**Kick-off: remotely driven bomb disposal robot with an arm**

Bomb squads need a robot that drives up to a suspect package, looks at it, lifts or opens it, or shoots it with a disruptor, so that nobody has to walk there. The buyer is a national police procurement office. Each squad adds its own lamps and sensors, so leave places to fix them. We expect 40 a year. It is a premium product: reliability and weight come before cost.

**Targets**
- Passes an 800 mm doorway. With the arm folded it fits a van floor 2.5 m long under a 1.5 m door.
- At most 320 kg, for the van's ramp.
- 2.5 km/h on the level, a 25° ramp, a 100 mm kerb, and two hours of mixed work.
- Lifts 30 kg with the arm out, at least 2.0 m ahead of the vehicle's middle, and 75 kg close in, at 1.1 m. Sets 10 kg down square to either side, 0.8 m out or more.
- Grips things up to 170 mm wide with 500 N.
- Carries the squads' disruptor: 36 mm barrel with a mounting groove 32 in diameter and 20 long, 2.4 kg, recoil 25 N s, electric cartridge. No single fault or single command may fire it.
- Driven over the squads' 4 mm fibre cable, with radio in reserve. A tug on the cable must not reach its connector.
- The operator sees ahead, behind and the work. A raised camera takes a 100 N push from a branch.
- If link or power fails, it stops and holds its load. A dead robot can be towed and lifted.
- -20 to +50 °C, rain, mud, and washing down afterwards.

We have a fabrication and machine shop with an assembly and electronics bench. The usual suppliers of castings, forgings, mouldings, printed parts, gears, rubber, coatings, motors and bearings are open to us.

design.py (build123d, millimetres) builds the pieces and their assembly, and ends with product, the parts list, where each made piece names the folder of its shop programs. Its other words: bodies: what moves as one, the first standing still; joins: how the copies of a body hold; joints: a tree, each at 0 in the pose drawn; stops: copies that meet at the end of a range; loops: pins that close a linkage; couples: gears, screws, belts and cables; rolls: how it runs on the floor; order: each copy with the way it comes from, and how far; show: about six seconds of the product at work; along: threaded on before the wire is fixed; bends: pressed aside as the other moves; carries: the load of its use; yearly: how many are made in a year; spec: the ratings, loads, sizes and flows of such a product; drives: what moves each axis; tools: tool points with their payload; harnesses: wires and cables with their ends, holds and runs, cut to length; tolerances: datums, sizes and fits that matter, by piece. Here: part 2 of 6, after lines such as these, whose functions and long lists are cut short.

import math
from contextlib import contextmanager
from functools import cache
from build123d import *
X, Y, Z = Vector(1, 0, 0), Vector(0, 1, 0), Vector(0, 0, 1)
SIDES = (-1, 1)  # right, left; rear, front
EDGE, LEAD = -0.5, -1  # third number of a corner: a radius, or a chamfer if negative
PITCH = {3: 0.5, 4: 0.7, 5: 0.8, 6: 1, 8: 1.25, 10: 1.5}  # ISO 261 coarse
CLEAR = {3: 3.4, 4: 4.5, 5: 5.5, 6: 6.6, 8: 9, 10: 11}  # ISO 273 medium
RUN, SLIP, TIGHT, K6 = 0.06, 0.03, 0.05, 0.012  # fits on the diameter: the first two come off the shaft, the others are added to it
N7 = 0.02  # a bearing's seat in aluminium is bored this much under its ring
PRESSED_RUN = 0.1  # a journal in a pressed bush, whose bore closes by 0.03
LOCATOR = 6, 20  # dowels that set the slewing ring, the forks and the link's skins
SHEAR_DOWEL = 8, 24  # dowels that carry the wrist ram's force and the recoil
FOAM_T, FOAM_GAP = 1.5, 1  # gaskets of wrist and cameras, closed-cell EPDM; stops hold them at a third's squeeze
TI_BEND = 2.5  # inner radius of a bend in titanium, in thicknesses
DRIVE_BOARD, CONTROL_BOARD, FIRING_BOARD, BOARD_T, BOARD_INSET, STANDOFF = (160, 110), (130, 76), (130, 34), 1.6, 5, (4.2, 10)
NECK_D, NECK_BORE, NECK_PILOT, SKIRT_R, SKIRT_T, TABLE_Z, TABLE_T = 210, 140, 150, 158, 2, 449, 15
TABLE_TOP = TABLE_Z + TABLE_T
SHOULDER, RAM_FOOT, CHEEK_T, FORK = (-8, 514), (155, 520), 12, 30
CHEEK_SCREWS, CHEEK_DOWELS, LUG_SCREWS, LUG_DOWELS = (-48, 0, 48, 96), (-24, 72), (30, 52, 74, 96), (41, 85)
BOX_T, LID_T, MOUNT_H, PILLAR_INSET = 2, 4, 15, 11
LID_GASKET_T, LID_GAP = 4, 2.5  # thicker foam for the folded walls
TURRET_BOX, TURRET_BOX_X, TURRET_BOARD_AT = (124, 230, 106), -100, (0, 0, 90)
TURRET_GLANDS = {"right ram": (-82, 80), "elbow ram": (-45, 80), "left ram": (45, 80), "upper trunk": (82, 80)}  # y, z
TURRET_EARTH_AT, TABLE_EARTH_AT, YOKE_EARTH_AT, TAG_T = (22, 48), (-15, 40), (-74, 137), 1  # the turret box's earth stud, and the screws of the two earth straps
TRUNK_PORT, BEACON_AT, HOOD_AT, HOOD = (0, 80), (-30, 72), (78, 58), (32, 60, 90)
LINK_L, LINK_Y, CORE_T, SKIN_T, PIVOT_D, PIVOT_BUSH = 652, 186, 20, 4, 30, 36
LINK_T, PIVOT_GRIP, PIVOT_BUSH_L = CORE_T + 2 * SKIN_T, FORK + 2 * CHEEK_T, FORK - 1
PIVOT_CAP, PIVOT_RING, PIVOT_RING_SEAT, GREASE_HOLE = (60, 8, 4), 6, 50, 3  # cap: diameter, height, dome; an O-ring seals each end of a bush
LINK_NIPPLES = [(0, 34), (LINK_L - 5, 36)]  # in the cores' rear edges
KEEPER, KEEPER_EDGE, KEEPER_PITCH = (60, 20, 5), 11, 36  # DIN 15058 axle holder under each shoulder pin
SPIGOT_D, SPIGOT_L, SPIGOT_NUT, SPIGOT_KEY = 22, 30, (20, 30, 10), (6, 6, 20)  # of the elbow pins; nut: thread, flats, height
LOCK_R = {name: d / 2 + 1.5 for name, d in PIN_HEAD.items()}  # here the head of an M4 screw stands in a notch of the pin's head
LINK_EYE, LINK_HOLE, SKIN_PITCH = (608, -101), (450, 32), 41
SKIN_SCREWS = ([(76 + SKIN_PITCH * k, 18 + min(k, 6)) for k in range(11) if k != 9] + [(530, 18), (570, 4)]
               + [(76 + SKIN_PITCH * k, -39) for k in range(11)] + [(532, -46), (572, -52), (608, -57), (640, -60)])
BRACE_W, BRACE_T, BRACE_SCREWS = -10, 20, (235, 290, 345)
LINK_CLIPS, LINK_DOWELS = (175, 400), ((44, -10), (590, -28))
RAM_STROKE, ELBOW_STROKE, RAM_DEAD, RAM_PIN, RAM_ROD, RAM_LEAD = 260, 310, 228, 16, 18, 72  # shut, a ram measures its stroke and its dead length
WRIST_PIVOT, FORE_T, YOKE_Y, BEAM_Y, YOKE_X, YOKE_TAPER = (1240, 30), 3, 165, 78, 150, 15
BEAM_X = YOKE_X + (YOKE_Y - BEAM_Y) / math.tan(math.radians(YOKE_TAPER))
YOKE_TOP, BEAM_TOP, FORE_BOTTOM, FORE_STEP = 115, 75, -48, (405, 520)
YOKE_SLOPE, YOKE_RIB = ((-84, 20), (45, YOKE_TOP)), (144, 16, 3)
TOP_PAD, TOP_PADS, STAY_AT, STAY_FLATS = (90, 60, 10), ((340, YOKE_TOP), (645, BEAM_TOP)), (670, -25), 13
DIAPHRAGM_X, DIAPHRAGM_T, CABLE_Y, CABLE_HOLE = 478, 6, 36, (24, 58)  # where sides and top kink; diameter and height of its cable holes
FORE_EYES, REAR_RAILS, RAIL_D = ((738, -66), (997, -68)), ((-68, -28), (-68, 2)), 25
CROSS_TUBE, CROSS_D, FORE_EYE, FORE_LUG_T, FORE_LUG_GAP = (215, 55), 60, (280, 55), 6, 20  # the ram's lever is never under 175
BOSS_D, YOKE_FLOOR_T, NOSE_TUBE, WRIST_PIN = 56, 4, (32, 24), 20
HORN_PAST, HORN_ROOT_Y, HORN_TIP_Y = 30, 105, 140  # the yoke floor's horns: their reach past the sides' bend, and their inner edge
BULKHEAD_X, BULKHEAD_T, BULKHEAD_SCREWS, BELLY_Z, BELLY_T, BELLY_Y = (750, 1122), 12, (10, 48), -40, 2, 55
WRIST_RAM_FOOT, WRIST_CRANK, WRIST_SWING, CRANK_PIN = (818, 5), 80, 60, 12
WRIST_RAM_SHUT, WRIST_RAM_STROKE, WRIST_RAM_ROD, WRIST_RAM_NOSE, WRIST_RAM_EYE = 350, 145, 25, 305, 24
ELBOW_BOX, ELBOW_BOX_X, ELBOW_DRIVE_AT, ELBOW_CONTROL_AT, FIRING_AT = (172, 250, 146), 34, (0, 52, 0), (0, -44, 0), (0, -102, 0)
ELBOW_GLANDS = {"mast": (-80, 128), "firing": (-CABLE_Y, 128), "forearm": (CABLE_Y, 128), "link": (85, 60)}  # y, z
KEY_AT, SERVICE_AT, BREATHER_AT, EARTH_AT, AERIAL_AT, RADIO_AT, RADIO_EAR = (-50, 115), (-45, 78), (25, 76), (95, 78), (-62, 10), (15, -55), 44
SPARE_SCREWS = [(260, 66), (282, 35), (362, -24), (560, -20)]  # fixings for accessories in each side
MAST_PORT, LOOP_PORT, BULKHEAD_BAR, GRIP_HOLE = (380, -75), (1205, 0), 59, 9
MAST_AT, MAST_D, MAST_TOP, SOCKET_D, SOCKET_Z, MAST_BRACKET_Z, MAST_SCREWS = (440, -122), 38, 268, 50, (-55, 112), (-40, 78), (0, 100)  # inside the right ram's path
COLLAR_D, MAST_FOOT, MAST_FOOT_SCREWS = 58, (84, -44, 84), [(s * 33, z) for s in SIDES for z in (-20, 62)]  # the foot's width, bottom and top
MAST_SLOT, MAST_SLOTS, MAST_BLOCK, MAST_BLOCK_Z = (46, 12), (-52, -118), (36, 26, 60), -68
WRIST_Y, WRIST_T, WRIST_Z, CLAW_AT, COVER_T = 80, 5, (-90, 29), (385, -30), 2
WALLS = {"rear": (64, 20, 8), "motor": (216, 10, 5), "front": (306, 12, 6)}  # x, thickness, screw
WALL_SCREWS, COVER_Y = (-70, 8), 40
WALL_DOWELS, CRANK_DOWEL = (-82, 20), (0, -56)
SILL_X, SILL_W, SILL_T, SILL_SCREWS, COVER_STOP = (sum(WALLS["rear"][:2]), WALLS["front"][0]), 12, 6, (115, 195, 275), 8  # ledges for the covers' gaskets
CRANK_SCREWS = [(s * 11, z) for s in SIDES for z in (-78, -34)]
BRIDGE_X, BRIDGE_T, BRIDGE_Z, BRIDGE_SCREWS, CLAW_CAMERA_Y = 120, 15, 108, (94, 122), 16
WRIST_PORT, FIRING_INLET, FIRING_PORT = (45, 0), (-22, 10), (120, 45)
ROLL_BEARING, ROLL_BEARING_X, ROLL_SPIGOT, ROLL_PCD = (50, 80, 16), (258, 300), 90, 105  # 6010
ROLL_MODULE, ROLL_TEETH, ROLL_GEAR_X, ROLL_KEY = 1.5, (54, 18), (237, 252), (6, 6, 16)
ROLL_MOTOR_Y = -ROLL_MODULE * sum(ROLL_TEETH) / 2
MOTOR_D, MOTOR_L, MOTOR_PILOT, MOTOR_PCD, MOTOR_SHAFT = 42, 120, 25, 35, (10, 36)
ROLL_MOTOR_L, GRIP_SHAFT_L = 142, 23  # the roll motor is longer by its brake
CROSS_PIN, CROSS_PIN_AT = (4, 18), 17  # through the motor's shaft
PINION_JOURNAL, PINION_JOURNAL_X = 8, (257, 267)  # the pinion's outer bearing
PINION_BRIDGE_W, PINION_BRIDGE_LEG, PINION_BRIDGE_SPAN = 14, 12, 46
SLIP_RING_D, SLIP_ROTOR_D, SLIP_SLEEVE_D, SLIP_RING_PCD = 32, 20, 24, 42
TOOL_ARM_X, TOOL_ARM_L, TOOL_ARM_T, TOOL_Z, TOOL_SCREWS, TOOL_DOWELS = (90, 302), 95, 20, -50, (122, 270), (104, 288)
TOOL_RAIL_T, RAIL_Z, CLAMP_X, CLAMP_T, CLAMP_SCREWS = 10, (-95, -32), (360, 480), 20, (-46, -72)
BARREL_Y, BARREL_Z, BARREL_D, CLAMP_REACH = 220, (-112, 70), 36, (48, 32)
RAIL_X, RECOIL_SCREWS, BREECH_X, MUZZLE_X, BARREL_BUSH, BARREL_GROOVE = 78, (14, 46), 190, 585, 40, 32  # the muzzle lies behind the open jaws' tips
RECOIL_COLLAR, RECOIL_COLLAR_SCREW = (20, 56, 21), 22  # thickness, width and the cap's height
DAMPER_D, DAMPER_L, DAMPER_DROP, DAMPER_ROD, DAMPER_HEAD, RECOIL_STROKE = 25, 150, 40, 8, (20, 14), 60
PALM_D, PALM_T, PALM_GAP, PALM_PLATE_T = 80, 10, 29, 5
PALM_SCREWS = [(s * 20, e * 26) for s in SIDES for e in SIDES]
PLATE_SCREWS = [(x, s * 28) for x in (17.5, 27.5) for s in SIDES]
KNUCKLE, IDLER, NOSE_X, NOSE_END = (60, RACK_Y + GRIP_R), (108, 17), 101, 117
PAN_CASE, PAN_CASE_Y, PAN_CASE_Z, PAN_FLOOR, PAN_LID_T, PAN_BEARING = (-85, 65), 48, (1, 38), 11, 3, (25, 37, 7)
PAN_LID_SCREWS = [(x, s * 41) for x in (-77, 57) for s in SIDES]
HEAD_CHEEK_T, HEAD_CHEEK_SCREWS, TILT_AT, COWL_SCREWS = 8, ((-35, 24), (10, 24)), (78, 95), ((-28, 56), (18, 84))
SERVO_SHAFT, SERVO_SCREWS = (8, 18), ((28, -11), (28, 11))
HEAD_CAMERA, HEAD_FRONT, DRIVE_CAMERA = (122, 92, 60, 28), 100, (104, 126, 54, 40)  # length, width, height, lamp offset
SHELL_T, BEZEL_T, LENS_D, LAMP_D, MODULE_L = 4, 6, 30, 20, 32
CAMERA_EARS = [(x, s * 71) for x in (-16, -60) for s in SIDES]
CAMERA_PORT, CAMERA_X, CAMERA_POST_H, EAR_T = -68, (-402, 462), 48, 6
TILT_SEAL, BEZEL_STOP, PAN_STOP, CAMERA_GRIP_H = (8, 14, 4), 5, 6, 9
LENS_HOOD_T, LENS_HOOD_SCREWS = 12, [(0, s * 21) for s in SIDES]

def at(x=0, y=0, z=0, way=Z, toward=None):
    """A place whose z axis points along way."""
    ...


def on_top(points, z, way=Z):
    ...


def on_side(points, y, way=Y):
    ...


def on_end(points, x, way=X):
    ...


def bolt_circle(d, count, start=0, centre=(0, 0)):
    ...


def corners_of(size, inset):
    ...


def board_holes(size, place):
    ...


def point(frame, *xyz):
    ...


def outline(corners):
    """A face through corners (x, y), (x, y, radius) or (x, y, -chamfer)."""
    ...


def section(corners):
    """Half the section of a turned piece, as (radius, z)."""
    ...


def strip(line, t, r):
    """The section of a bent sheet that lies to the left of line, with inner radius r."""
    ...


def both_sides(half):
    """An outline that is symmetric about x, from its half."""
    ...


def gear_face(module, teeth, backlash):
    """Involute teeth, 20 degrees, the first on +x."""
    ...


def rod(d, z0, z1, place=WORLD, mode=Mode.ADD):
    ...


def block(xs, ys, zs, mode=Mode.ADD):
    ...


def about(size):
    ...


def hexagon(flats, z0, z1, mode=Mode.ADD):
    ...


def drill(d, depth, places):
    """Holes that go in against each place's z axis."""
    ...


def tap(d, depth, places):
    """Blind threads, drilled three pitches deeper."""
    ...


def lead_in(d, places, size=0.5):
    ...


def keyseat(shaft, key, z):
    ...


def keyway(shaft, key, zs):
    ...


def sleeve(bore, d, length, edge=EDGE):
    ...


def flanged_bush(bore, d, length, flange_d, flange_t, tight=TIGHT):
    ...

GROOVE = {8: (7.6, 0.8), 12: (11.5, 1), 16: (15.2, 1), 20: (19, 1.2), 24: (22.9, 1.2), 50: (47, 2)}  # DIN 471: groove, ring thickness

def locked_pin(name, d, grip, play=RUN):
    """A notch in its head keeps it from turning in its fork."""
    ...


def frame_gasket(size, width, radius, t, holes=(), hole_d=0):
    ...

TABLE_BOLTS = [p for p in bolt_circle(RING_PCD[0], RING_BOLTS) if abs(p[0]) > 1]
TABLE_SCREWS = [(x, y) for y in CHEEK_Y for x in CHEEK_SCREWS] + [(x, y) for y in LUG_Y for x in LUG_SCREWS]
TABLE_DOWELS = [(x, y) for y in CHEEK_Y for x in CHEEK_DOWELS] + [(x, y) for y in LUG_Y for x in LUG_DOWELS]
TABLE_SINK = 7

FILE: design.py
def make_turret_table():
    edge = LINK_Y + PIVOT_GRIP / 2 + 3
    with BuildPart() as part:
        extrude(outline(both_sides([(-165, 118, 12), (-90, 118, 20), (-62, edge, 6), (112, edge, 6)])), TABLE_T)
        drill(CLEAR[10], TABLE_T, on_top(TABLE_BOLTS, TABLE_T))
        drill(LOCATOR[0], TABLE_T, on_top(TABLE_DOWELS, TABLE_T))
        drill(CLEAR[6], TABLE_T, on_top(TABLE_SCREWS, 0, -Z))
        drill(11.5, TABLE_SINK, on_top(TABLE_SCREWS, 0, -Z))
        drill(4, TABLE_T, on_top([(TURRET_BOX_X + x, y) for x, y in corners_of(TURRET_BOX, PILLAR_INSET)], TABLE_T))
        tap(4, 9, on_top([TABLE_EARTH_AT], TABLE_T))
        drill(20, TABLE_T, [at(z=TABLE_T)])  # M20 x 1.5 for the trunk's gland
    return part.part


def ram_fork(rear, screws, dowels, shoulder):
    x, z = RAM_FOOT
    with BuildPart() as part:
        with BuildSketch(Plane.XZ):
            add(outline(rear + [(110, TABLE_TOP), (x + 22, z - 24, 25), (x + 22, z + 20, 20), (x - 16, z + 20, 20), (x - 44, z - 4, 20)]))
        extrude(amount=CHEEK_T / 2, both=True)
        for d, spot in [(RAM_PIN, RAM_FOOT)] + [(PIVOT_D, SHOULDER)] * shoulder:
            drill(d, CHEEK_T, on_side([spot], CHEEK_T / 2))
            lead_in(d, [at(spot[0], s * CHEEK_T / 2, spot[1], Y * s) for s in SIDES])
        drill(4, CHEEK_T, on_side([(x - LOCK_R["Ram foot pin"], z)], CHEEK_T / 2))
        if shoulder:
            drill(6, CHEEK_T, on_side(bolt_circle(KEEPER_PITCH, 2, 0, (SHOULDER[0], SHOULDER[1] - KEEPER_EDGE - KEEPER[1] / 2)), CHEEK_T / 2))
        tap(6, 15, on_top([(x, 0) for x in screws], TABLE_TOP, -Z))
        drill(LOCATOR[0], LOCATOR[1] / 2 + 2, on_top([(x, 0) for x in dowels], TABLE_TOP, -Z))
    return part.part


def make_turret_cheek():
    x, z = SHOULDER
    return ram_fork([(x + 52, RAM_FOOT[1] - 4, 20), (x + 22, z + 38, 35), (x - 34, z + 38, 35), (-60, TABLE_TOP)], CHEEK_SCREWS, CHEEK_DOWELS, shoulder=True)


def make_ram_lug():
    return ram_fork([(70, RAM_FOOT[1] - 4, 20), (20, TABLE_TOP + 26, 8), (20, TABLE_TOP)], LUG_SCREWS, LUG_DOWELS, shoulder=False)


def box_tray(size, standoffs, front, rear):
    """A folded tray, its corner seams and bend reliefs filled with sealant; front and rear list the holes of those walls as (d, (y, z))."""
    (x, y), h, bend = (v / 2 for v in size[:2]), size[2], 2 * BOX_T
    with BuildPart() as part:
        extrude(Plane.XZ * strip([(-x, h), (-x, 0), (x, 0), (x, h)], BOX_T, BOX_T), y - bend - 1, both=True)
        extrude(Plane.YZ * strip([(-y, h), (-y, 0), (y, 0), (y, h)], BOX_T, BOX_T), x - bend - 1, both=True)
        for s in SIDES:
            block((s * x, s * (x - BOX_T)), about(2 * (y - BOX_T - 0.7)), (bend + 1, h))
            block((-x, x), (s * y, s * (y - BOX_T)), (bend + 1, h))
        drill(STANDOFF[0], BOX_T, on_top(standoffs, BOX_T))
        drill(CLEAR[4], BOX_T, on_top(corners_of(size, PILLAR_INSET), BOX_T))
        for e, holes in zip(SIDES, (rear, front)):
            for d, spot in holes:
                drill(d, BOX_T, on_end([spot], e * x, X * e))
    return part.part


def box_lid(size, holes):
    with BuildPart() as part:
        with BuildSketch():
            RectangleRounded(size[0] + 2, size[1] + 2, 3)
        extrude(amount=LID_T)
        for d, points in [(CLEAR[4], corners_of(size, PILLAR_INSET))] + holes:
            drill(d, LID_T, on_top(points, LID_T))
    return part.part


def box_pillar(size):
    h = size[2] - BOX_T + LID_GAP
    with BuildPart() as part:
        hexagon(10, 0, h)
        tap(4, 12, [at(z=h), at(way=-Z)])
    return part.part


HOOD_SCREWS = bolt_circle(HOOD[2] - 30, 2, 90, HOOD_AT)


def make_turret_box():
    front = [(16.5, spot) for spot in (*TURRET_GLANDS.values(), TURRET_EARTH_AT)] + [(20.5, TRUNK_PORT)]
    return box_tray(TURRET_BOX, board_holes(DRIVE_BOARD, TURRET_BOARD_AT), front, [(16.5, HOOD_AT)] + [(CLEAR[4], p) for p in HOOD_SCREWS])


def make_turret_lid():
    return box_lid(TURRET_BOX, [(16.5, [BEACON_AT])])


def make_turret_lid_gasket():
    return frame_gasket([v + 2 for v in TURRET_BOX], 5.5, 2, LID_GASKET_T)


def make_turret_box_pillar():
    return box_pillar(TURRET_BOX)


def make_vent_hood():
    depth, width, height = HOOD
    with BuildPart() as part:
        block((0, depth), about(width), about(height))
        fillet(part.edges().filter_by(Axis.Z).group_by(Axis.X)[-1], 6)
        block((0, depth - 3), about(width - 8), (-height / 2, height / 2 - 3), Mode.SUBTRACT)  # open below
        screws = on_end([(0, z - HOOD_AT[1]) for _, z in HOOD_SCREWS], depth)
        for place in screws:
            rod(11, -depth, 0, place)
        drill(CLEAR[4], depth, screws)
    return part.part


# Lower link
def link_plan():
    x, z = LINK_EYE
    return outline([(-40, -44, 38), (-40, 36, 38), (60, 30, 200), (220, 35, 900), (450, 62, 300), (527, 62, 5), (535, 34, 10), (597, 8, 18),
                    (630, 36, 30), (LINK_L + 36, 36, 36), (LINK_L + 36, -25, 40), (x + 14, z - 21, 21), (x - 14, z - 21, 21), (520, -60, 90), (440, -52, 200), (60, -52, 200)])


def link_plate(t, bush_d, screw_d, core):
    with BuildPart() as part:
        with BuildSketch(Plane.XZ):
            add(link_plan())
            if core:  # room for the rod's eye, and two windows
                add(outline([(480, -74), (700, -74), (700, -130), (480, -130)]), mode=Mode.SUBTRACT)
                for x, length in ((105, 90), (475, 120)):
                    with Locations((x, BRACE_W)):
                        SlotOverall(length, 32, mode=Mode.SUBTRACT)
        extrude(amount=t / 2, both=True)
        drill(bush_d, t, on_side([(0, 0), (LINK_L, 0)], t / 2))
        drill(screw_d, t, on_side(SKIN_SCREWS, t / 2))
        drill(22, t, on_side([LINK_HOLE], t / 2))
        drill(LOCATOR[0], t, on_side(LINK_DOWELS, t / 2))
        if not core:
            drill(RAM_PIN, t, on_side([LINK_EYE], t / 2))
    return part.part


def link_core(s):
    with BuildPart() as part:
        add(link_plate(CORE_T, PIVOT_BUSH, 5, core=True))
        screws = on_side([(x, BRACE_W) for x in BRACE_SCREWS], s * CORE_T / 2, Y * s)
        drill(CLEAR[8], CORE_T, screws)
        drill(15, CORE_T / 2, screws)
        lead_in(PIVOT_BUSH, on_side([(0, 0), (LINK_L, 0)], s * CORE_T / 2, Y * s))
        drill(5, CORE_T, on_side([(x, BRACE_W) for x in LINK_CLIPS], CORE_T / 2))
        nipples = [at(x, 0, z + 1) for x, z in LINK_NIPPLES]
        tap(6, 9, nipples)
        drill(6 - PITCH[6], PIVOT_BUSH, nipples)
    return part.part


def make_right_link_core():
    return link_core(-1)


def make_left_link_core():
    return link_core(1)


def link_skin():
    return link_plate(SKIN_T, PIVOT_RING_SEAT, CLEAR[5], core=False)


def make_outer_link_skin():
    with BuildPart() as part:
        add(link_skin())
        drill(4, SKIN_T, on_side([(LINK_EYE[0], LINK_EYE[1] + LOCK_R["Link eye pin"])], SKIN_T / 2))
    return part.part


def make_inner_link_skin():
    with BuildPart() as part:
        add(link_skin())
        drill(CLEAR[8], SKIN_T, on_side([(x, BRACE_W) for x in BRACE_SCREWS], SKIN_T / 2))
        drill(CLEAR[5], SKIN_T, on_side([(x, BRACE_W) for x in LINK_CLIPS], SKIN_T / 2))
    return part.part


def make_link_brace():
    y = LINK_Y - LINK_T / 2
    with BuildPart() as part:
        extrude(outline(both_sides([(288, y - 45, 35), (215, y - 28, 6), (215, y), (362, y), (362, y - 28, 6), (340, y - 50, 25)])), BRACE_T / 2, both=True)
        tap(8, 19, [at(x, s * y, 0, Y * s) for x in BRACE_SCREWS for s in SIDES])
    return part.part


def make_pivot_bush():  # its groove leads the nipple's grease to two holes
    bore, r, middle = PIVOT_D / 2, (PIVOT_BUSH + TIGHT) / 2, PIVOT_BUSH_L / 2
    with BuildPart() as part:
        revolve(section([(bore, 0, EDGE), (r, 0, EDGE), (r, middle - 2.5), (r - 0.8, middle - 2.5), (r - 0.8, middle + 2.5), (r, middle + 2.5),
                         (r, PIVOT_BUSH_L, EDGE), (bore, PIVOT_BUSH_L, EDGE)]))
        drill(GREASE_HOLE, 2 * r, [at(r, 0, middle, X)])
    return part.part


def capped_pin(shank):
    """shank: its section from the end to the journal; the domed cap stands on z = 0."""
    (d, t, dome), r = PIVOT_CAP, (PIVOT_D - PRESSED_RUN) / 2
    with BuildPart() as part:
        revolve(section([*shank, (r, 0), (d / 2, 0), (d / 2, t - dome, 2), (d / 4, t, 40), (0, t)]))
    return part.part


KEEPER_SLOT = -PIVOT_GRIP - KEEPER[2] - 0.7, -PIVOT_GRIP + 0.3


def make_pivot_pin():
    r, end = (PIVOT_D - PRESSED_RUN) / 2, -PIVOT_GRIP - 2 * KEEPER[2]
    with BuildPart() as part:
        add(capped_pin([(0, end), (r, end, LEAD)]))
        block((KEEPER_EDGE, r), about(PIVOT_D), KEEPER_SLOT, Mode.SUBTRACT)
    return part.part


def make_pin_keeper():
    with BuildPart() as part:
        with BuildSketch():
            RectangleRounded(KEEPER[1], KEEPER[0], 3)
        extrude(amount=KEEPER[2])
        drill(CLEAR[6], KEEPER[2], on_top(bolt_circle(KEEPER_PITCH, 2, 90), KEEPER[2]))
    return part.part


SPIGOT_KEY_Z, SPIGOT_RELIEF = -FORK - SPIGOT_L / 2 + 1, (-FORK - SPIGOT_L - 1, -FORK - SPIGOT_L + 2)


def make_elbow_pin():  # its nut draws the shoulder onto the boss with 30 kN, which keeps the joint shut up to 180 N m
    spigot, thread, (low, high), end = (SPIGOT_D - SLIP) / 2, SPIGOT_NUT[0] / 2, SPIGOT_RELIEF, -FORK - SPIGOT_L - SPIGOT_NUT[2] - 1.5
    with BuildPart() as part:
        add(capped_pin([(0, end), (thread, end, LEAD), (thread, low), (thread - 1.2, low), (thread - 1.2, high), (spigot, high, EDGE), (spigot, -FORK),
                        ((PIVOT_D - PRESSED_RUN) / 2, -FORK, -0.3)]))
        keyseat(SPIGOT_D, SPIGOT_KEY, SPIGOT_KEY_Z)
    return part.part


def make_ram_foot_pin():
    return locked_pin("Ram foot pin", RAM_PIN, PIVOT_GRIP)


def make_link_eye_pin():
    return locked_pin("Link eye pin", RAM_PIN, LINK_T)


def make_forearm_eye_pin():
    return locked_pin("Forearm eye pin", RAM_PIN, FORE_LUG_GAP + 2 * FORE_LUG_T)


# Forearm
def forearm_line(inset=0):
    shift = inset * math.tan(math.radians(YOKE_TAPER / 2))
    return [(-100, YOKE_Y - inset), (YOKE_X - shift, YOKE_Y - inset), (BEAM_X - shift, BEAM_Y - inset), (1300, BEAM_Y - inset)]


def forearm_room(inset=FORE_T):
    """The plan of what lies between the two sides."""
    a, b, c, d = forearm_line(inset)
    return outline(both_sides([a, (*b, TI_BEND * FORE_T), (*c, (TI_BEND + 1) * FORE_T), d]))


SIDE_SCREWS = [(x, z) for x in BULKHEAD_X for z in BULKHEAD_SCREWS] + [STAY_AT]
MAST_SEAT = Pos(*MAST_AT) * Rot(0, 0, YOKE_TAPER)  # y points at the yoke's right side
MAST_STAND = point(MAST_SEAT.inverse(), YOKE_X, -YOKE_Y).Y


def spare_screws(s):
    """Places on the outside of the forearm's right or left side."""
    lean = math.tan(math.radians(YOKE_TAPER))
    return [at(x, s * (BEAM_Y + lean * max(BEAM_X - x, 0)), z, Vector(lean * (x < BEAM_X), s, 0).normalized(), Z) for x, z in SPARE_SCREWS]


@cache
def make_left_forearm_side():
    (x, z), (near, far) = WRIST_PIVOT, FORE_EYES
    with BuildPart() as part:
        extrude(strip(forearm_line()[::-1], FORE_T, TI_BEND * FORE_T), 150, both=True)
        with BuildSketch(Plane.XZ):
            add(outline([(YOKE_SLOPE[0][0], FORE_BOTTOM, 18), *((*p, 15) for p in YOKE_SLOPE), (FORE_STEP[0], YOKE_TOP, 7), (FORE_STEP[1], BEAM_TOP, 4),
                         (x + 45, BEAM_TOP, 44), (x + 45, z - 28, 40), (x - 52, -58, 25), (1115, -45, 150), (far[0] + 20, -62), (far[0] - 20, -68),
                         (850, -44, 250), (near[0] + 15, -56), (near[0] - 10, -82), (660, -82, 200), (525, FORE_BOTTOM, 150)]))
            with Locations(*FORE_EYES):
                Circle(21)
                Circle(9, mode=Mode.SUBTRACT)
        extrude(amount=-YOKE_Y, mode=Mode.INTERSECT)
        drill(BOSS_D + 0.2, FORE_T, on_side([(0, 0)], YOKE_Y))
        drill(NOSE_TUBE[0] + 0.2, FORE_T, on_side([WRIST_PIVOT], BEAM_Y))
        drill(WRIST_PIN, FORE_T, on_side([WRIST_RAM_FOOT], BEAM_Y))
        drill(CLEAR[6], FORE_T, on_side(SIDE_SCREWS, BEAM_Y) + spare_screws(1))
    return part.part


def make_right_forearm_side():
    with BuildPart() as part:
        add(make_left_forearm_side())
        mirror(about=Plane.XZ, mode=Mode.REPLACE)
        drill(CLEAR[6], FORE_T, [MAST_SEAT * place for place in on_side(MAST_FOOT_SCREWS, MAST_STAND, -Y)])
        drill(4, FORE_T, on_side([(WRIST_RAM_FOOT[0], WRIST_RAM_FOOT[1] + LOCK_R["Wrist ram pin"])], -BEAM_Y, -Y))
    return part.part


def make_forearm_top():
    with BuildPart() as part:
        line = [(WRIST_PIVOT[0] - 15, BEAM_TOP), (FORE_STEP[1], BEAM_TOP), (FORE_STEP[0], YOKE_TOP), (YOKE_X + 5, YOKE_TOP)]
        extrude(Plane.XZ * strip(line, FORE_T, TI_BEND * FORE_T), YOKE_Y, both=True)
        extrude(forearm_room(FORE_T + 0.2), 150, mode=Mode.INTERSECT)
        drill(GRIP_HOLE, FORE_T, [at(*MAST_PORT, YOKE_TOP), at(*LOOP_PORT, BEAM_TOP)])
    return part.part


def make_forearm_diaphragm():  # it keeps the open channel's kinked edges from folding in; the elbow ram folds into its arch
    slope = (YOKE_TOP - BEAM_TOP) / (FORE_STEP[1] - FORE_STEP[0])
    y, top = BEAM_Y - FORE_T, BEAM_TOP + (FORE_STEP[1] - DIAPHRAGM_X - DIAPHRAGM_T) * slope - FORE_T * math.hypot(1, slope)
    half = [(y, top, -5), (y, FORE_BOTTOM), (y - 16, FORE_BOTTOM), (38, 8, 30)]
    with BuildPart() as part:
        extrude(Plane.YZ * outline(half + [(-c[0], *c[1:]) for c in half[::-1]]), DIAPHRAGM_T)
        drill(CABLE_HOLE[0], DIAPHRAGM_T, on_end([(s * CABLE_Y, CABLE_HOLE[1]) for s in SIDES], DIAPHRAGM_T))
    return part.part


def make_yoke_rib():
    with BuildPart() as part:
        block(about(YOKE_RIB[0]), about(YOKE_RIB[1]), (-YOKE_RIB[2], 0))
    return part.part


def make_accessory_pad():
    with BuildPart() as part:
        with BuildSketch():
            RectangleRounded(*TOP_PAD[:2], 8)
        extrude(amount=TOP_PAD[2])
        drill(6, TOP_PAD[2], on_top(corners_of(TOP_PAD, 12), TOP_PAD[2]))  # for a second camera
    return part.part


def make_forearm_stay():
    y = BEAM_Y - FORE_T
    with BuildPart() as part:
        hexagon(STAY_FLATS, -y, y)
        tap(6, 12, [at(z=s * y, way=Z * s) for s in SIDES])
    return part.part


def make_yoke_floor():  # a horn along each side keeps its lower edge from folding out at the bend
    edge, tip = ELBOW_BOX[0] / 2, YOKE_X + HORN_PAST - ELBOW_BOX_X
    with BuildPart() as part:
        with BuildSketch():
            add(outline(both_sides([(-edge, YOKE_Y), (tip, YOKE_Y), (tip, HORN_TIP_Y, 8), (edge, HORN_ROOT_Y, 25)])))
            add(Pos(-ELBOW_BOX_X, 0) * forearm_room(), mode=Mode.INTERSECT)
            RectangleRounded(100, 180, 20, mode=Mode.SUBTRACT)
        extrude(amount=YOKE_FLOOR_T)
        drill(4, YOKE_FLOOR_T, on_top(corners_of(ELBOW_BOX, PILLAR_INSET) + [YOKE_EARTH_AT], YOKE_FLOOR_T))
    return part.part


def make_rear_rail():
    return sleeve(RAIL_D - 4, RAIL_D, 2 * (YOKE_Y - FORE_T), 0)


def make_elbow_boss():
    bore, r = SPIGOT_D / 2, BOSS_D / 2
    side = SPIGOT_L - (LINK_Y - FORK / 2 - YOKE_Y) - FORE_T  # a flange inside the side plate spreads the pin's moment
    with BuildPart() as part:
        revolve(section([(bore, 0, EDGE), (r, 0), (42, side - 6), (42, side), (r, side), (r, SPIGOT_L, LEAD), (bore, SPIGOT_L, EDGE)]))
        keyway(SPIGOT_D, SPIGOT_KEY, (0, SPIGOT_L))
    return part.part


def make_cross_tube():
    with BuildPart() as part:
        with BuildSketch(Plane.XZ):
            with Locations(CROSS_TUBE):
                Circle(CROSS_D / 2)
                Circle(CROSS_D / 2 - 4, mode=Mode.SUBTRACT)
        extrude(amount=YOKE_Y, both=True)
        extrude(forearm_room(), 150, both=True, mode=Mode.INTERSECT)
    return part.part


def make_forearm_lug():
    (x, z), (tip, level) = CROSS_TUBE, FORE_EYE
    with BuildPart() as part:
        extrude(Plane.XZ * outline([(tip + 20, level - 16, 18), (tip + 20, level + 16, 18), (x - 40, z + 54, 39), (x - 40, z - 54, 39)]), FORE_LUG_T / 2, both=True)
        drill(CROSS_D + 0.2, FORE_LUG_T, on_side([CROSS_TUBE], FORE_LUG_T / 2))
        drill(RAM_PIN, FORE_LUG_T, on_side([FORE_EYE], FORE_LUG_T / 2))
        drill(4, FORE_LUG_T, on_side([(tip - LOCK_R["Forearm eye pin"], level)], FORE_LUG_T / 2))
    return part.part


NOSE_NIPPLE = at(NOSE_TUBE[0] / 2, 0, BEAM_Y, X)


def make_nose_tube():  # it holds the grease of both bushes
    with BuildPart() as part:
        add(sleeve(NOSE_TUBE[1], NOSE_TUBE[0], 2 * BEAM_Y))
        drill(6, NOSE_TUBE[0] / 2, [NOSE_NIPPLE])
    return part.part

def make_wrist_bush():
    return flanged_bush(WRIST_PIN, NOSE_TUBE[1], 20, 31, WRIST_Y - BEAM_Y - 0.2)


def make_wrist_pin():
    return locked_pin("Wrist pin", WRIST_PIN, 2 * (WRIST_Y + WRIST_T), play=PRESSED_RUN)


def make_wrist_ram_pin():
    return locked_pin("Wrist ram pin", WRIST_PIN, 2 * BEAM_Y)


def make_wrist_ram_spacer():
    return sleeve(WRIST_PIN + 0.5, 25, BEAM_Y - FORE_T - WRIST_RAM_EYE / 2 - 0.5)


def make_bulkhead():
    y, top = BEAM_Y - FORE_T, BEAM_TOP - FORE_T - 3
    with BuildPart() as part:
        half = [(y, top, -6), (y, BELLY_Z), (42, BELLY_Z), (42, -12, 5), (54, -4, 5), (54, BULKHEAD_BAR, 10)]
        extrude(Plane.YZ * outline(half + [(-c[0], *c[1:]) for c in half[::-1]]), BULKHEAD_T / 2, both=True)
        tap(6, 12, [at(0, s * y, z, Y * s) for s in SIDES for z in BULKHEAD_SCREWS])
        tap(5, 12, on_top([(0, s * BELLY_Y) for s in SIDES], BELLY_Z, -Z))
    return part.part


BELLY_SCREWS = [(x, s * BELLY_Y) for x in BULKHEAD_X for s in SIDES]


def make_belly_cover():
    with BuildPart() as part:
        extrude(outline(both_sides([(x, BEAM_Y - FORE_T - 1, 5) for x in (BULKHEAD_X[0] - 120, BULKHEAD_X[1] + 14)])), BELLY_T)
        extrude(outline(both_sides([(920, 25, 20), (WRIST_PIVOT[0], 25)])), BELLY_T, mode=Mode.SUBTRACT)  # for the wrist ram's tube
        drill(CLEAR[5], BELLY_T, on_top(BELLY_SCREWS, BELLY_T))
    return part.part


ELBOW_PANEL = {"Service socket": SERVICE_AT, "Breather": BREATHER_AT, "Earth post": EARTH_AT, "Arming switch": KEY_AT}


def make_elbow_box():
    standoffs = board_holes(DRIVE_BOARD, ELBOW_DRIVE_AT) + board_holes(CONTROL_BOARD, ELBOW_CONTROL_AT) + board_holes(FIRING_BOARD, FIRING_AT)
    return box_tray(ELBOW_BOX, standoffs, [(16.5, spot) for spot in ELBOW_GLANDS.values()], [(PANEL[name][0] + 0.5, spot) for name, spot in ELBOW_PANEL.items()])


def make_elbow_lid():
    return box_lid(ELBOW_BOX, [(16.5, [AERIAL_AT]), (30, [RADIO_AT]), (4, bolt_circle(2 * RADIO_EAR, 2, 90, RADIO_AT))])


def make_elbow_lid_gasket():
    return frame_gasket([v + 2 for v in ELBOW_BOX], 5.5, 2, LID_GASKET_T)


def make_elbow_box_pillar():
    return box_pillar(ELBOW_BOX)


# Camera mast and head
def make_mast_foot():
    width, low, high = MAST_FOOT
    with BuildPart() as part:
        extrude(Plane.XZ * outline([(-width / 2, low, 4), (width / 2, low, 4), (width / 2, high, 4), (-width / 2, high, 4)]), FORE_T)
        drill(CLEAR[6], FORE_T, on_side(MAST_FOOT_SCREWS, 0))
    return part.part


def make_mast_bracket():
    r, half, foot = SOCKET_D / 2, MAST_FOOT[0] / 2 - 4, MAST_STAND - FORE_T
    with BuildPart() as part:
        with BuildSketch():
            add(outline([(-r - 6, 0, 2), (r + 6, 0, 2), (half, foot), (-half, foot)]))
            Circle(r, mode=Mode.SUBTRACT)
        extrude(amount=FORE_LUG_T)
    return part.part


def make_mast_socket():
    (low, high), bore, r, collar = SOCKET_Z, MAST_D / 2, SOCKET_D / 2, MAST_FOOT[2]
    with BuildPart() as part:
        revolve(section([(bore, low), (r, low, LEAD), (r, collar), (COLLAR_D / 2, collar), (COLLAR_D / 2, high, -2), (bore, high, LEAD)]))
        drill(6, SOCKET_D / 4, [at(0, -r, MAST_SCREWS[0], -Y), at(-COLLAR_D / 2, 0, MAST_SCREWS[1], -X)])
    return part.part


MAST_R, PAN_SCREW_Z = MAST_D / 2 - 0.15, -4
MAST_BLOCK_SCREWS = [(0, MAST_BLOCK_Z + z) for z in (12, MAST_BLOCK[2] - 12)]


def make_mast():
    seat, low = (PAN_BEARING[0] + K6) / 2, MAST_SCREWS[0] - 20 - MAST_TOP
    with BuildPart() as part:
        revolve(section([(0, low), (MAST_R, low, LEAD), (MAST_R, 0, EDGE), (14, 0), (14, 2), (seat, 2), (seat, 9, EDGE), (0, 9)]))
        drill(SERVO_SHAFT[0], 22, [at(z=9)])
        drill(4, MAST_R - 2, [at(MAST_R, 0, PAN_SCREW_Z, X)])
        drill(4, MAST_R, on_end(MAST_BLOCK_SCREWS[:1], -MAST_R, -X))  # tapped through into the slot
        tap(4, 9, on_end(MAST_BLOCK_SCREWS[1:], -MAST_R, -X))
        with BuildSketch(Plane.XZ):
            with Locations(*[(0, z) for z in MAST_SLOTS]):
                SlotOverall(*MAST_SLOT, rotation=90)
        extrude(amount=MAST_R, both=True, mode=Mode.SUBTRACT)
    return part.part


def make_mast_block():  # a lamp or a sight clips on it
    reach, width, height = MAST_BLOCK
    with BuildPart() as part:
        with BuildSketch(Plane.XY.offset(MAST_BLOCK_Z)):
            add(outline(both_sides([(-reach, width / 2, 3), (-MAST_R + 4, width / 2)])))
            Circle(MAST_R, mode=Mode.SUBTRACT)
        extrude(amount=height)
        drill(CLEAR[4], reach, on_end(MAST_BLOCK_SCREWS, -reach, -X))
    return part.part


PAN_PORTS = ((-66, 0), (5, 28))  # in the floor, in the lid


def pan_plan():
    return outline(both_sides([(x, PAN_CASE_Y, 10) for x in PAN_CASE]))


def pan_pocket():
    return outline(both_sides([(x - 5 * e, PAN_CASE_Y - 10, 12) for x, e in zip(PAN_CASE, SIDES)]))


def make_pan_case():
    low, high = PAN_CASE_Z
    with BuildPart() as part:
        extrude(Pos(0, 0, low) * pan_plan(), high - low - FOAM_GAP)
        extrude(Pos(0, 0, PAN_FLOOR) * pan_pocket(), high, mode=Mode.SUBTRACT)
        for place in on_top(PAN_LID_SCREWS, high):
            rod(PAN_STOP, -FOAM_GAP, 0, place)
        drill(PAN_BEARING[1] - N7, PAN_BEARING[2] + 1, [at(z=low, way=-Z)])
        lead_in(PAN_BEARING[1] - N7, [at(z=low, way=-Z)])
        drill(32, PAN_FLOOR, [at(z=PAN_FLOOR)])
        drill(GRIP_HOLE, PAN_FLOOR, on_top(PAN_PORTS[:1], PAN_FLOOR))
        drill(CLEAR[3], PAN_FLOOR, on_top(SERVO_SCREWS, PAN_FLOOR))
        tap(3, 8, on_top(PAN_LID_SCREWS, high))
        drill(5, 10, [at(x, s * PAN_CASE_Y, z, Y * s) for x, z in HEAD_CHEEK_SCREWS for s in SIDES])
    return part.part


def make_pan_gasket():
    with BuildPart() as part:
        extrude(pan_plan(), FOAM_T)
        extrude(pan_pocket(), FOAM_T, mode=Mode.SUBTRACT)
        drill(PAN_STOP, FOAM_T, on_top(PAN_LID_SCREWS, FOAM_T))
    return part.part


def make_pan_lid():
    with BuildPart() as part:
        extrude(pan_plan(), PAN_LID_T)
        drill(CLEAR[3], PAN_LID_T, on_top(PAN_LID_SCREWS, PAN_LID_T))
        drill(GRIP_HOLE, PAN_LID_T, on_top(PAN_PORTS[1:], PAN_LID_T))
    return part.part


TILT_BOSS = 16


def make_head_cheek():
    x, z = TILT_AT
    with BuildPart() as part:
        extrude(Plane.XZ * outline([(-48, 14, 5), (24, 14, 5), (30, 50, 15), (x + TILT_BOSS, z - 14, 14), (x + TILT_BOSS, z + TILT_BOSS, 10),
                                    (x - 34, z + TILT_BOSS, 25), (-48, 58, 15)]), HEAD_CHEEK_T / 2, both=True)
        for d, points in ((CLEAR[5], HEAD_CHEEK_SCREWS), (CLEAR[3], COWL_SCREWS), (SERVO_SHAFT[0], [TILT_AT])):
            drill(d, HEAD_CHEEK_T, on_side(points, HEAD_CHEEK_T / 2))
        drill(4, TILT_BOSS - 2, [at(x, 0, z + TILT_BOSS)])
    return part.part


def make_head_cowl():
    with BuildPart() as part:
        extrude(Plane.XZ * strip([(32, 103), (-47, 57.5), (-47, 43)], 3, 10), PAN_CASE_Y, both=True)
        for x, z in COWL_SCREWS:
            extrude(Plane.XZ * outline([(x - 2, z - 6, 3), (x + 6, z - 2, 3), (x + 1, z + 11), (x - 9, z + 5)]), PAN_CASE_Y, both=True)
        drill(2.3, 10, [at(x, s * PAN_CASE_Y, z, Y * s) for x, z in COWL_SCREWS for s in SIDES])
    return part.part


def bezel_screws(size):
    return corners_of(size[1:3], 6.5)


def module_screws(size):
    return [(s * (size[3] - 8), s * 16) for s in SIDES]


def camera_face(size, inset=0):
    return Plane.YZ * outline(both_sides([(s * (size[1] / 2 - inset), size[2] / 2 - inset, 9 - inset) for s in SIDES]))


def camera_shell(size):
    """Open at x = 0, with a screw boss in each corner; its rim stands back for the gasket."""
    with BuildPart() as part:
        extrude(Pos(-FOAM_GAP, 0, 0) * camera_face(size), FOAM_GAP - size[0])
        fillet(part.edges().group_by(Axis.X)[0], 6)
        extrude(camera_face(size, SHELL_T), SHELL_T - size[0], mode=Mode.SUBTRACT)
        for place in on_end(bezel_screws(size), 0):
            rod(8, SHELL_T - size[0], -FOAM_GAP, place)
            rod(BEZEL_STOP, -FOAM_GAP, 0, place)
        drill(2.3, 12, on_end(bezel_screws(size), 0))
    return part.part


def camera_gasket(size):
    with BuildPart() as part:
        extrude(camera_face(size), FOAM_T)
        extrude(camera_face(size, SHELL_T), FOAM_T, mode=Mode.SUBTRACT)
        for place in on_end(bezel_screws(size), 0):
            rod(9, 0, FOAM_T, place)
        drill(BEZEL_STOP, FOAM_T, on_end(bezel_screws(size), FOAM_T))
    return part.part


def camera_bezel(size):
    with BuildPart() as part:
        extrude(camera_face(size), BEZEL_T)
        for d, points in ((LENS_D + 0.4, [(0, 0)]), (LAMP_D + 0.4, [(s * size[3], 0) for s in SIDES]), (CLEAR[3], bezel_screws(size) + module_screws(size))):
            drill(d, BEZEL_T, on_end(points, BEZEL_T))
    return part.part


HEAD_PORT = (-6, 14)


def make_head_shell():
    y = HEAD_CAMERA[1] / 2
    with BuildPart() as part:
        with Locations((HEAD_FRONT, 0, 0)):
            add(camera_shell(HEAD_CAMERA))
        rod(18, -15, 0, at(0, y, 0, Y))
        drill(SERVO_SHAFT[0] + 0.3, 12, [at(0, y, 0, Y)])
        drill(TILT_SEAL[1], SHELL_T, [at(0, -y, 0, -Y)])
        drill(CLEAR[3], SHELL_T, on_side(SERVO_SCREWS, -y, -Y))
        drill(GRIP_HOLE, SHELL_T, on_top([HEAD_PORT], -HEAD_CAMERA[2] / 2, -Z))
    return part.part


def make_head_bezel():
    return camera_bezel(HEAD_CAMERA)


def make_head_gasket():
    return camera_gasket(HEAD_CAMERA)


def make_drive_camera_shell():
    low = -DRIVE_CAMERA[2] / 2
    with BuildPart() as part:
        add(camera_shell(DRIVE_CAMERA))
        for x, y in CAMERA_EARS:
            root, tip = math.copysign(DRIVE_CAMERA[1] / 2 - 3, y), y + math.copysign(7, y)
            extrude(Pos(0, 0, low) * outline([(x - 8, root), (x + 8, root), (x + 8, tip, 6), (x - 8, tip, 6)]), EAR_T)
            block((x - 8, x + 8), (root, root - math.copysign(8, y)), (low, low + SHELL_T))
        drill(CLEAR[5], EAR_T, on_top(CAMERA_EARS, low + EAR_T))
        port = at(CAMERA_PORT, 0, low, -Z)  # a boss for its own cord grip, hollow over the deck's
        rod(24, -CAMERA_GRIP_H, 0, port)
        drill(16, 3, [port])
        drill(GRIP_HOLE, CAMERA_GRIP_H, [port])
    return part.part


def make_drive_camera_bezel():
    with BuildPart() as part:
        add(camera_bezel(DRIVE_CAMERA))
        drill(3, BEZEL_T, on_end(LENS_HOOD_SCREWS, BEZEL_T))
    return part.part


def make_drive_camera_gasket():
    return camera_gasket(DRIVE_CAMERA)


def make_lens_hood():
    """Three lobes: one round each lamp, and a deeper one round the lens."""
    lamp, top = DRIVE_CAMERA[3], DRIVE_CAMERA[2] / 2
    half = [(20, -33, 12), (28, -22, 5), (lamp + 19, -22, 19), (lamp + 19, top - 3, 19), (20, top - 3, 10), (12, top, 10)]
    with BuildPart() as part:
        extrude(Plane.YZ * outline(half + [(-c[0], *c[1:]) for c in half[::-1]]), LENS_HOOD_T)
        for d, points in ((LENS_D + 2, [(0, 0)]), (LAMP_D + 2, [(s * lamp, 0) for s in SIDES]), (CLEAR[3], LENS_HOOD_SCREWS)):
            drill(d, LENS_HOOD_T, on_end(points, LENS_HOOD_T))
        drill(7, 3, on_end(module_screws(DRIVE_CAMERA), 0, -X))  # room for the module's screw heads
    return part.part


def make_camera_post():
    return sleeve(CLEAR[5], 14, CAMERA_POST_H)


# Wrist
REAR_DOWELS = [(WALLS["rear"][0] + WALLS["rear"][1] / 2, z) for z in WALL_DOWELS]


def wrist_plate(tool_side):
    with BuildPart() as part:
        extrude(Plane.XZ * outline([(-18, -93, 18), (321, -93, 4), (321, 33, 8), (235, 45, 60), (152, 58, 20), (140, 140, 10), (68, 140, 15),
                                    (-32, 42, 30), (-46, -20, 50)]), WRIST_T / 2, both=True)
        holes = [(CLEAR[screw], [(x + t / 2, z) for z in WALL_SCREWS]) for x, t, screw in WALLS.values()]
        holes += [(WRIST_PIN, [(0, 0)]), (CLEAR[6], [(BRIDGE_X + BRIDGE_T / 2, z) for z in BRIDGE_SCREWS])]
        holes += [(SHEAR_DOWEL[0], REAR_DOWELS + [(x, TOOL_Z) for x in TOOL_DOWELS] * tool_side)]
        holes += [(CLEAR[8], [(x, TOOL_Z) for x in TOOL_SCREWS]) if tool_side else (4, [(0, LOCK_R["Wrist pin"])])]
        for d, points in holes:
            drill(d, WRIST_T, on_side(points, WRIST_T / 2))
    return part.part


def make_right_wrist_plate():
    return wrist_plate(tool_side=False)


def make_left_wrist_plate():
    return wrist_plate(tool_side=True)


def make_wrist_sill():
    with BuildPart() as part:
        block((SILL_X[0] + 0.2, SILL_X[1] - 0.2), about(SILL_W), about(SILL_T))
        drill(4, SILL_T, on_top([(x, 0) for x in SILL_SCREWS], SILL_T / 2))
    return part.part


def wrist_wall(name, holes):
    x, t, screw = WALLS[name]
    with BuildPart() as part:
        block((x, x + t), (-WRIST_Y, WRIST_Y), [z - e * (SILL_T + 3) * (name == "motor") for e, z in zip(SIDES, WRIST_Z)])  # the motor wall passes the sills and their welds
        for d, points in holes:
            drill(d, t, on_end(points, x + t))
        tap(screw, 18, [at(x + t / 2, s * WRIST_Y, z, Y * s) for s in SIDES for z in WALL_SCREWS])
        if name != "motor":
            tap(4, 9, [at(x + t / 2, s * COVER_Y, z, Z * e) for s in SIDES for e, z in zip(SIDES, WRIST_Z)])
    return part.part


ROLL_AXIS, ROLL_MOTOR_AXIS = (0, CLAW_AT[1]), (ROLL_MOTOR_Y, CLAW_AT[1])
ROLL_SCREWS = bolt_circle(ROLL_PCD, 6, 0, ROLL_AXIS)


def make_wrist_rear_wall():
    face = sum(WALLS["rear"][:2])
    with BuildPart() as part:
        add(wrist_wall("rear", [(CLEAR[8], CRANK_SCREWS), (16, [WRIST_PORT, FIRING_INLET])]))
        drill(SHEAR_DOWEL[0], SHEAR_DOWEL[1] - WRIST_T + 2, [at(x, s * WRIST_Y, z, Y * s) for s in SIDES for x, z in REAR_DOWELS])
        drill(SHEAR_DOWEL[0], SHEAR_DOWEL[1] / 2 + 2, on_end([CRANK_DOWEL], WALLS["rear"][0], -X))
        drill(MOTOR_D + 2, face + ROLL_MOTOR_L + 2 - WALLS["motor"][0], on_end([ROLL_MOTOR_AXIS], face))
    return part.part


def make_wrist_motor_wall():
    return wrist_wall("motor", [(SLIP_RING_D + 0.5, [ROLL_AXIS]), (3, bolt_circle(SLIP_RING_PCD, 2, 90, ROLL_AXIS)),
                                (MOTOR_PILOT, [ROLL_MOTOR_AXIS]), (CLEAR[4], bolt_circle(MOTOR_PCD, 4, 45, ROLL_MOTOR_AXIS)),
                                (5, bolt_circle(PINION_BRIDGE_SPAN, 2, 90, ROLL_MOTOR_AXIS))])


def make_wrist_front_wall():
    return wrist_wall("front", [(ROLL_SPIGOT, [ROLL_AXIS]), (CLEAR[5], ROLL_SCREWS)])


COVER_SCREWS = [(WALLS[name][0] + WALLS[name][1] / 2, s * COVER_Y) for name in ("rear", "front") for s in SIDES]
COVER_SCREWS += both_sides([(x, WRIST_Y - SILL_W / 2) for x in SILL_SCREWS])
COVER_X = WALLS["rear"][0], sum(WALLS["front"][:2])


def make_wrist_gasket():
    with BuildPart() as part:
        block(COVER_X, (-WRIST_Y, WRIST_Y), (0, FOAM_T))
        extrude(outline(both_sides([(x, WRIST_Y - SILL_W, 2) for x in SILL_X])), FOAM_T, mode=Mode.SUBTRACT)
        drill(COVER_STOP - 0.4, FOAM_T, on_top(COVER_SCREWS, FOAM_T))
    return part.part


def make_wrist_top_cover():
    with BuildPart() as part:
        extrude(outline(both_sides([(x, WRIST_Y - 0.5, 2) for x in COVER_X])), COVER_T)
        drill(CLEAR[4], COVER_T, on_top(COVER_SCREWS, COVER_T))
    return part.part


def make_wrist_bottom_cover():
    with BuildPart() as part:
        add(make_wrist_top_cover())
        drill(12, COVER_T, on_top([FIRING_PORT], COVER_T))
    return part.part


CRANK_W, CRANK_GAP = 40, 18


def make_wrist_crank():
    x, z = WALLS["rear"][0], -WRIST_CRANK
    with BuildPart() as part:
        extrude(Plane.XZ * outline([(-14, z - 13, 12), (x, WRIST_Z[0]), (x, z + 58), (-14, z + 10, 12)]), CRANK_W / 2, both=True)
        extrude(outline(both_sides([(-20, CRANK_GAP / 2), (30, CRANK_GAP / 2, 7)])), -100, mode=Mode.SUBTRACT)
        drill(CRANK_PIN, CRANK_W, on_side([(0, z)], CRANK_W / 2))
        drill(4, CRANK_W / 2, on_side([(0, z + LOCK_R["Crank pin"])], -CRANK_W / 2, -Y))
        drill(SHEAR_DOWEL[0], SHEAR_DOWEL[1] / 2 + 2, on_end([CRANK_DOWEL], x))
        tap(8, 18, on_end(CRANK_SCREWS, x))
    return part.part


def make_crank_pin():
    return locked_pin("Crank pin", CRANK_PIN, CRANK_W)


def make_camera_bridge():
    with BuildPart() as part:
        block((0, BRIDGE_T), (-WRIST_Y, WRIST_Y), (BRIDGE_Z - 26, BRIDGE_Z + 26))
        drill(12, BRIDGE_T, on_end([(0, BRIDGE_Z)], BRIDGE_T))
        drill(CLEAR[4], BRIDGE_T, on_end([(s * CLAW_CAMERA_Y, BRIDGE_Z) for s in SIDES], BRIDGE_T))
        tap(6, 18, [at(BRIDGE_T / 2, s * WRIST_Y, z, Y * s) for s in SIDES for z in BRIDGE_SCREWS])
    return part.part


def make_roll_housing():
    (rear, front), seat, (wall, t, _), spigot = ROLL_BEARING_X, (ROLL_BEARING[1] - N7) / 2, WALLS["front"], (ROLL_SPIGOT - RUN) / 2
    with BuildPart() as part:
        revolve(section([(seat, rear, EDGE), (46, rear, EDGE), (46, wall - 10, 1), (58, wall - 10, EDGE), (58, wall), (spigot, wall), (spigot, wall + t, EDGE),
                         (seat, wall + t, EDGE), (seat, front), (seat - 3, front), (seat - 3, rear + ROLL_BEARING[2]), (seat, rear + ROLL_BEARING[2])]))
        drill(5, 10, on_top(bolt_circle(ROLL_PCD, 6), wall))
    return part.part


SPINDLE_END, ROLL_KEY_X = 230, 247.5


def make_roll_spindle():
    r, (groove, t), clip, shoulder = (ROLL_BEARING[0] + K6) / 2, GROOVE[50], ROLL_GEAR_X[0], ROLL_BEARING_X[1] + ROLL_BEARING[2]
    gear, nose, floor = (ROLL_BEARING[0] - RUN) / 2, CLAW_AT[0], CLAW_AT[0] - MOTOR_L - 4
    with BuildPart() as part:
        revolve(section([(SLIP_SLEEVE_D / 2, SPINDLE_END, EDGE), (gear, SPINDLE_END, LEAD), (gear, clip - t - 0.1), (groove / 2, clip - t - 0.1), (groove / 2, clip),
                         (gear, clip), (gear, ROLL_BEARING_X[0]), (r, ROLL_BEARING_X[0] + 1), (r, shoulder), (29, shoulder), (29, shoulder + 4),
                         (PALM_D / 2, shoulder + 4, LEAD), (PALM_D / 2, nose, EDGE), (MOTOR_D / 2 + 0.5, nose, EDGE), (MOTOR_D / 2 + 0.5, floor), (SLIP_SLEEVE_D / 2, floor)]))
        keyseat(ROLL_BEARING[0], ROLL_KEY, ROLL_KEY_X)
        tap(5, 13, on_top(PALM_SCREWS, nose))
    return part.part


def make_roll_gear():
    rear, front = ROLL_GEAR_X
    with BuildPart() as part:
        extrude(Pos(0, 0, rear) * gear_face(ROLL_MODULE, ROLL_TEETH[0], 0.1), front - rear)
        rod(59, front, ROLL_BEARING_X[0])
        rod(ROLL_BEARING[0], rear, ROLL_BEARING_X[0], mode=Mode.SUBTRACT)
        lead_in(ROLL_BEARING[0], [at(z=ROLL_BEARING_X[0])])
        keyway(ROLL_BEARING[0], ROLL_KEY, (rear, ROLL_BEARING_X[0]))
    return part.part


PINION_HUB, PINION_HUB_L = 20, 10


def make_roll_pinion():
    (rear, front), (start, end), r = ROLL_GEAR_X, PINION_JOURNAL_X, (PINION_JOURNAL - SLIP) / 2
    with BuildPart() as part:
        extrude(Pos(0, 0, rear) * gear_face(ROLL_MODULE, ROLL_TEETH[1], 0.1), front - rear + 1)
        rod(PINION_HUB, rear - PINION_HUB_L, rear)
        revolve(section([(0, front), (PINION_HUB / 2, front), (PINION_HUB / 2, start - 1, EDGE), (r, start - 1, 0.8), (r, end, EDGE), (0, end)]))
        rod(MOTOR_SHAFT[0], rear - PINION_HUB_L, front + 1, mode=Mode.SUBTRACT)
        drill(CROSS_PIN[0], PINION_HUB, [at(PINION_HUB / 2, 0, WALLS["motor"][0] + CROSS_PIN_AT, X)])
    return part.part


def make_pinion_bridge():  # it carries the pinion's outer end, which keeps the tooth force from bending the gearmotor's shaft
    under, top = (x - sum(WALLS["motor"][:2]) for x in PINION_JOURNAL_X)
    inner, outer = ((PINION_BRIDGE_SPAN + e * PINION_BRIDGE_LEG) / 2 for e in SIDES)
    with BuildPart() as part:
        extrude(Plane.ZX * outline(both_sides([(under, inner, 4), (0, inner), (0, outer), (top, outer, 1)])), PINION_BRIDGE_W / 2, both=True)
        drill(PINION_JOURNAL, top - under, [at(z=top)])
        drill(CLEAR[5], top, on_top(bolt_circle(PINION_BRIDGE_SPAN, 2), top))
    return part.part


def make_tool_arm():  # it reaches from the wrist's rear wall to its front wall; the dowels take the recoil and its twist, the screws only keep the faces shut
    with BuildPart() as part:
        block(TOOL_ARM_X, (0, TOOL_ARM_L), about(TOOL_ARM_T))
        for y, way, plate in ((0, -Y, WRIST_T), (TOOL_ARM_L, Y, TOOL_RAIL_T)):
            tap(8, 18, on_side([(x, 0) for x in TOOL_SCREWS], y, way))
            drill(SHEAR_DOWEL[0], SHEAR_DOWEL[1] - plate + 2, on_side([(x, 0) for x in TOOL_DOWELS], y, way))
    return part.part


RAIL_SCREWS = [(CLAMP_X[0], z) for z in RECOIL_SCREWS] + [(x, z) for x in CLAMP_X for z in CLAMP_SCREWS]


def make_tool_rail():
    x, top, (low, high) = CLAMP_X[0], RECOIL_SCREWS[1] + 12, RAIL_Z
    upstand = [(x + 30, high, 10), (x + 15, top, 10), (x - 25, top, 15), (x - 145, high, 30)]  # it backs the rear clamp against recoil
    with BuildPart() as part:
        extrude(Plane.XZ * outline([(RAIL_X, low, 12), (515, low, 20), (515, high, 12), *upstand, (RAIL_X, high, 12)]), TOOL_RAIL_T / 2, both=True)
        drill(CLEAR[8], TOOL_RAIL_T, on_side([(x, TOOL_Z) for x in TOOL_SCREWS] + RAIL_SCREWS, TOOL_RAIL_T / 2))
        drill(SHEAR_DOWEL[0], TOOL_RAIL_T, on_side([(x, TOOL_Z) for x in TOOL_DOWELS], TOOL_RAIL_T / 2))
    return part.part


RAIL_Y = WRIST_Y + WRIST_T + TOOL_ARM_L


def make_barrel_clamp():
    y, (low, high), (under, over) = BARREL_Y - RAIL_Y - TOOL_RAIL_T, BARREL_Z, CLAMP_REACH
    damper = high - DAMPER_DROP
    with BuildPart() as part:
        extrude(Plane.YZ * outline([(-9, low - under, 3), (9, low - under, 3), (y, low, 20), (y, low + 25, 12), (0, low + 38, 12), (0, damper - 30, 12), (y, damper - 12, 15),
                                    (y, high + 14, 15), (10, high + over, 5), (-10, high + over, 5), (-y, high + 14, 15), (-y, low, 20)]), CLAMP_T / 2, both=True)
        drill(BARREL_BUSH, CLAMP_T, on_end([(0, high)], CLAMP_T / 2))
        lead_in(BARREL_BUSH, on_end([(0, high)], CLAMP_T / 2))
        drill(DAMPER_D, CLAMP_T, on_end([(0, damper)], CLAMP_T / 2))  # M25 x 1.5; in the front clamp it lets the key through to the damper's screw
        vee = outline([(0, low - 36, 5), (23, low + 2, 8), (0, low + 25, 5), (-23, low + 2, 8)])  # the knob presses a second tool, 20 to 35 across, up into it
        extrude(Plane.YZ * vee, CLAMP_T, both=True, mode=Mode.SUBTRACT)
        tap(8, 17, on_side([(0, z) for z in CLAMP_SCREWS + RECOIL_SCREWS], -y, -Y))
        drill(6, under - 25, [at(z=low - under, way=-Z)])
    return part.part


RECOIL_COLLAR_SCREWS = both_sides([(0, RECOIL_COLLAR_SCREW)])


def make_recoil_collar():  # with its cap it fills the barrel's groove, and its lug drives the damper's rod
    t, y = RECOIL_COLLAR[0], RECOIL_COLLAR[1] / 2
    half = [(12, -DAMPER_DROP - 12, 10), (12, -30, 10), (y, -18, 5), (y, -0.5)]
    with BuildPart() as part:
        extrude(Plane.YZ * outline(half + [(-c[0], *c[1:]) for c in half[::-1]]), t / 2, both=True)
        drill(BARREL_GROOVE, t, on_end([(0, 0)], t / 2))
        drill(CLEAR[6], t, on_end([(0, -DAMPER_DROP)], t / 2))
        tap(5, 11, on_top(RECOIL_COLLAR_SCREWS, -0.5))
    return part.part


def make_recoil_collar_cap():
    t, width, height = RECOIL_COLLAR
    with BuildPart() as part:
        block(about(t), about(width), (0.5, height))
        drill(BARREL_GROOVE, t, on_end([(0, 0)], t / 2))
        drill(CLEAR[5], height, on_top(RECOIL_COLLAR_SCREWS, height))
    return part.part


# Claw
def make_palm():
    with BuildPart() as part:
        rod(PALM_D, 0, PALM_T, at(way=X))
        for s in SIDES:
            block((PALM_T, 32.5), (s * 20, s * 36), about(PALM_GAP))
        drill(MOTOR_PILOT, PALM_T, on_end([(0, 0)], PALM_T))
        drill(CLEAR[4], PALM_T, on_end(bolt_circle(MOTOR_PCD, 4, 45), PALM_T))
        drill(8, 4.5, on_end(bolt_circle(MOTOR_PCD, 4, 45), PALM_T))
        drill(CLEAR[5], PALM_T, on_end(PALM_SCREWS, PALM_T))
        drill(5, PALM_GAP, on_top(PLATE_SCREWS, PALM_GAP / 2))
    return part.part


PALM_PINS = [(x, s * y) for x, y in (KNUCKLE, IDLER) for s in SIDES]
GEAR_GUARD_SCREWS = [(30, s * 42) for s in SIDES]
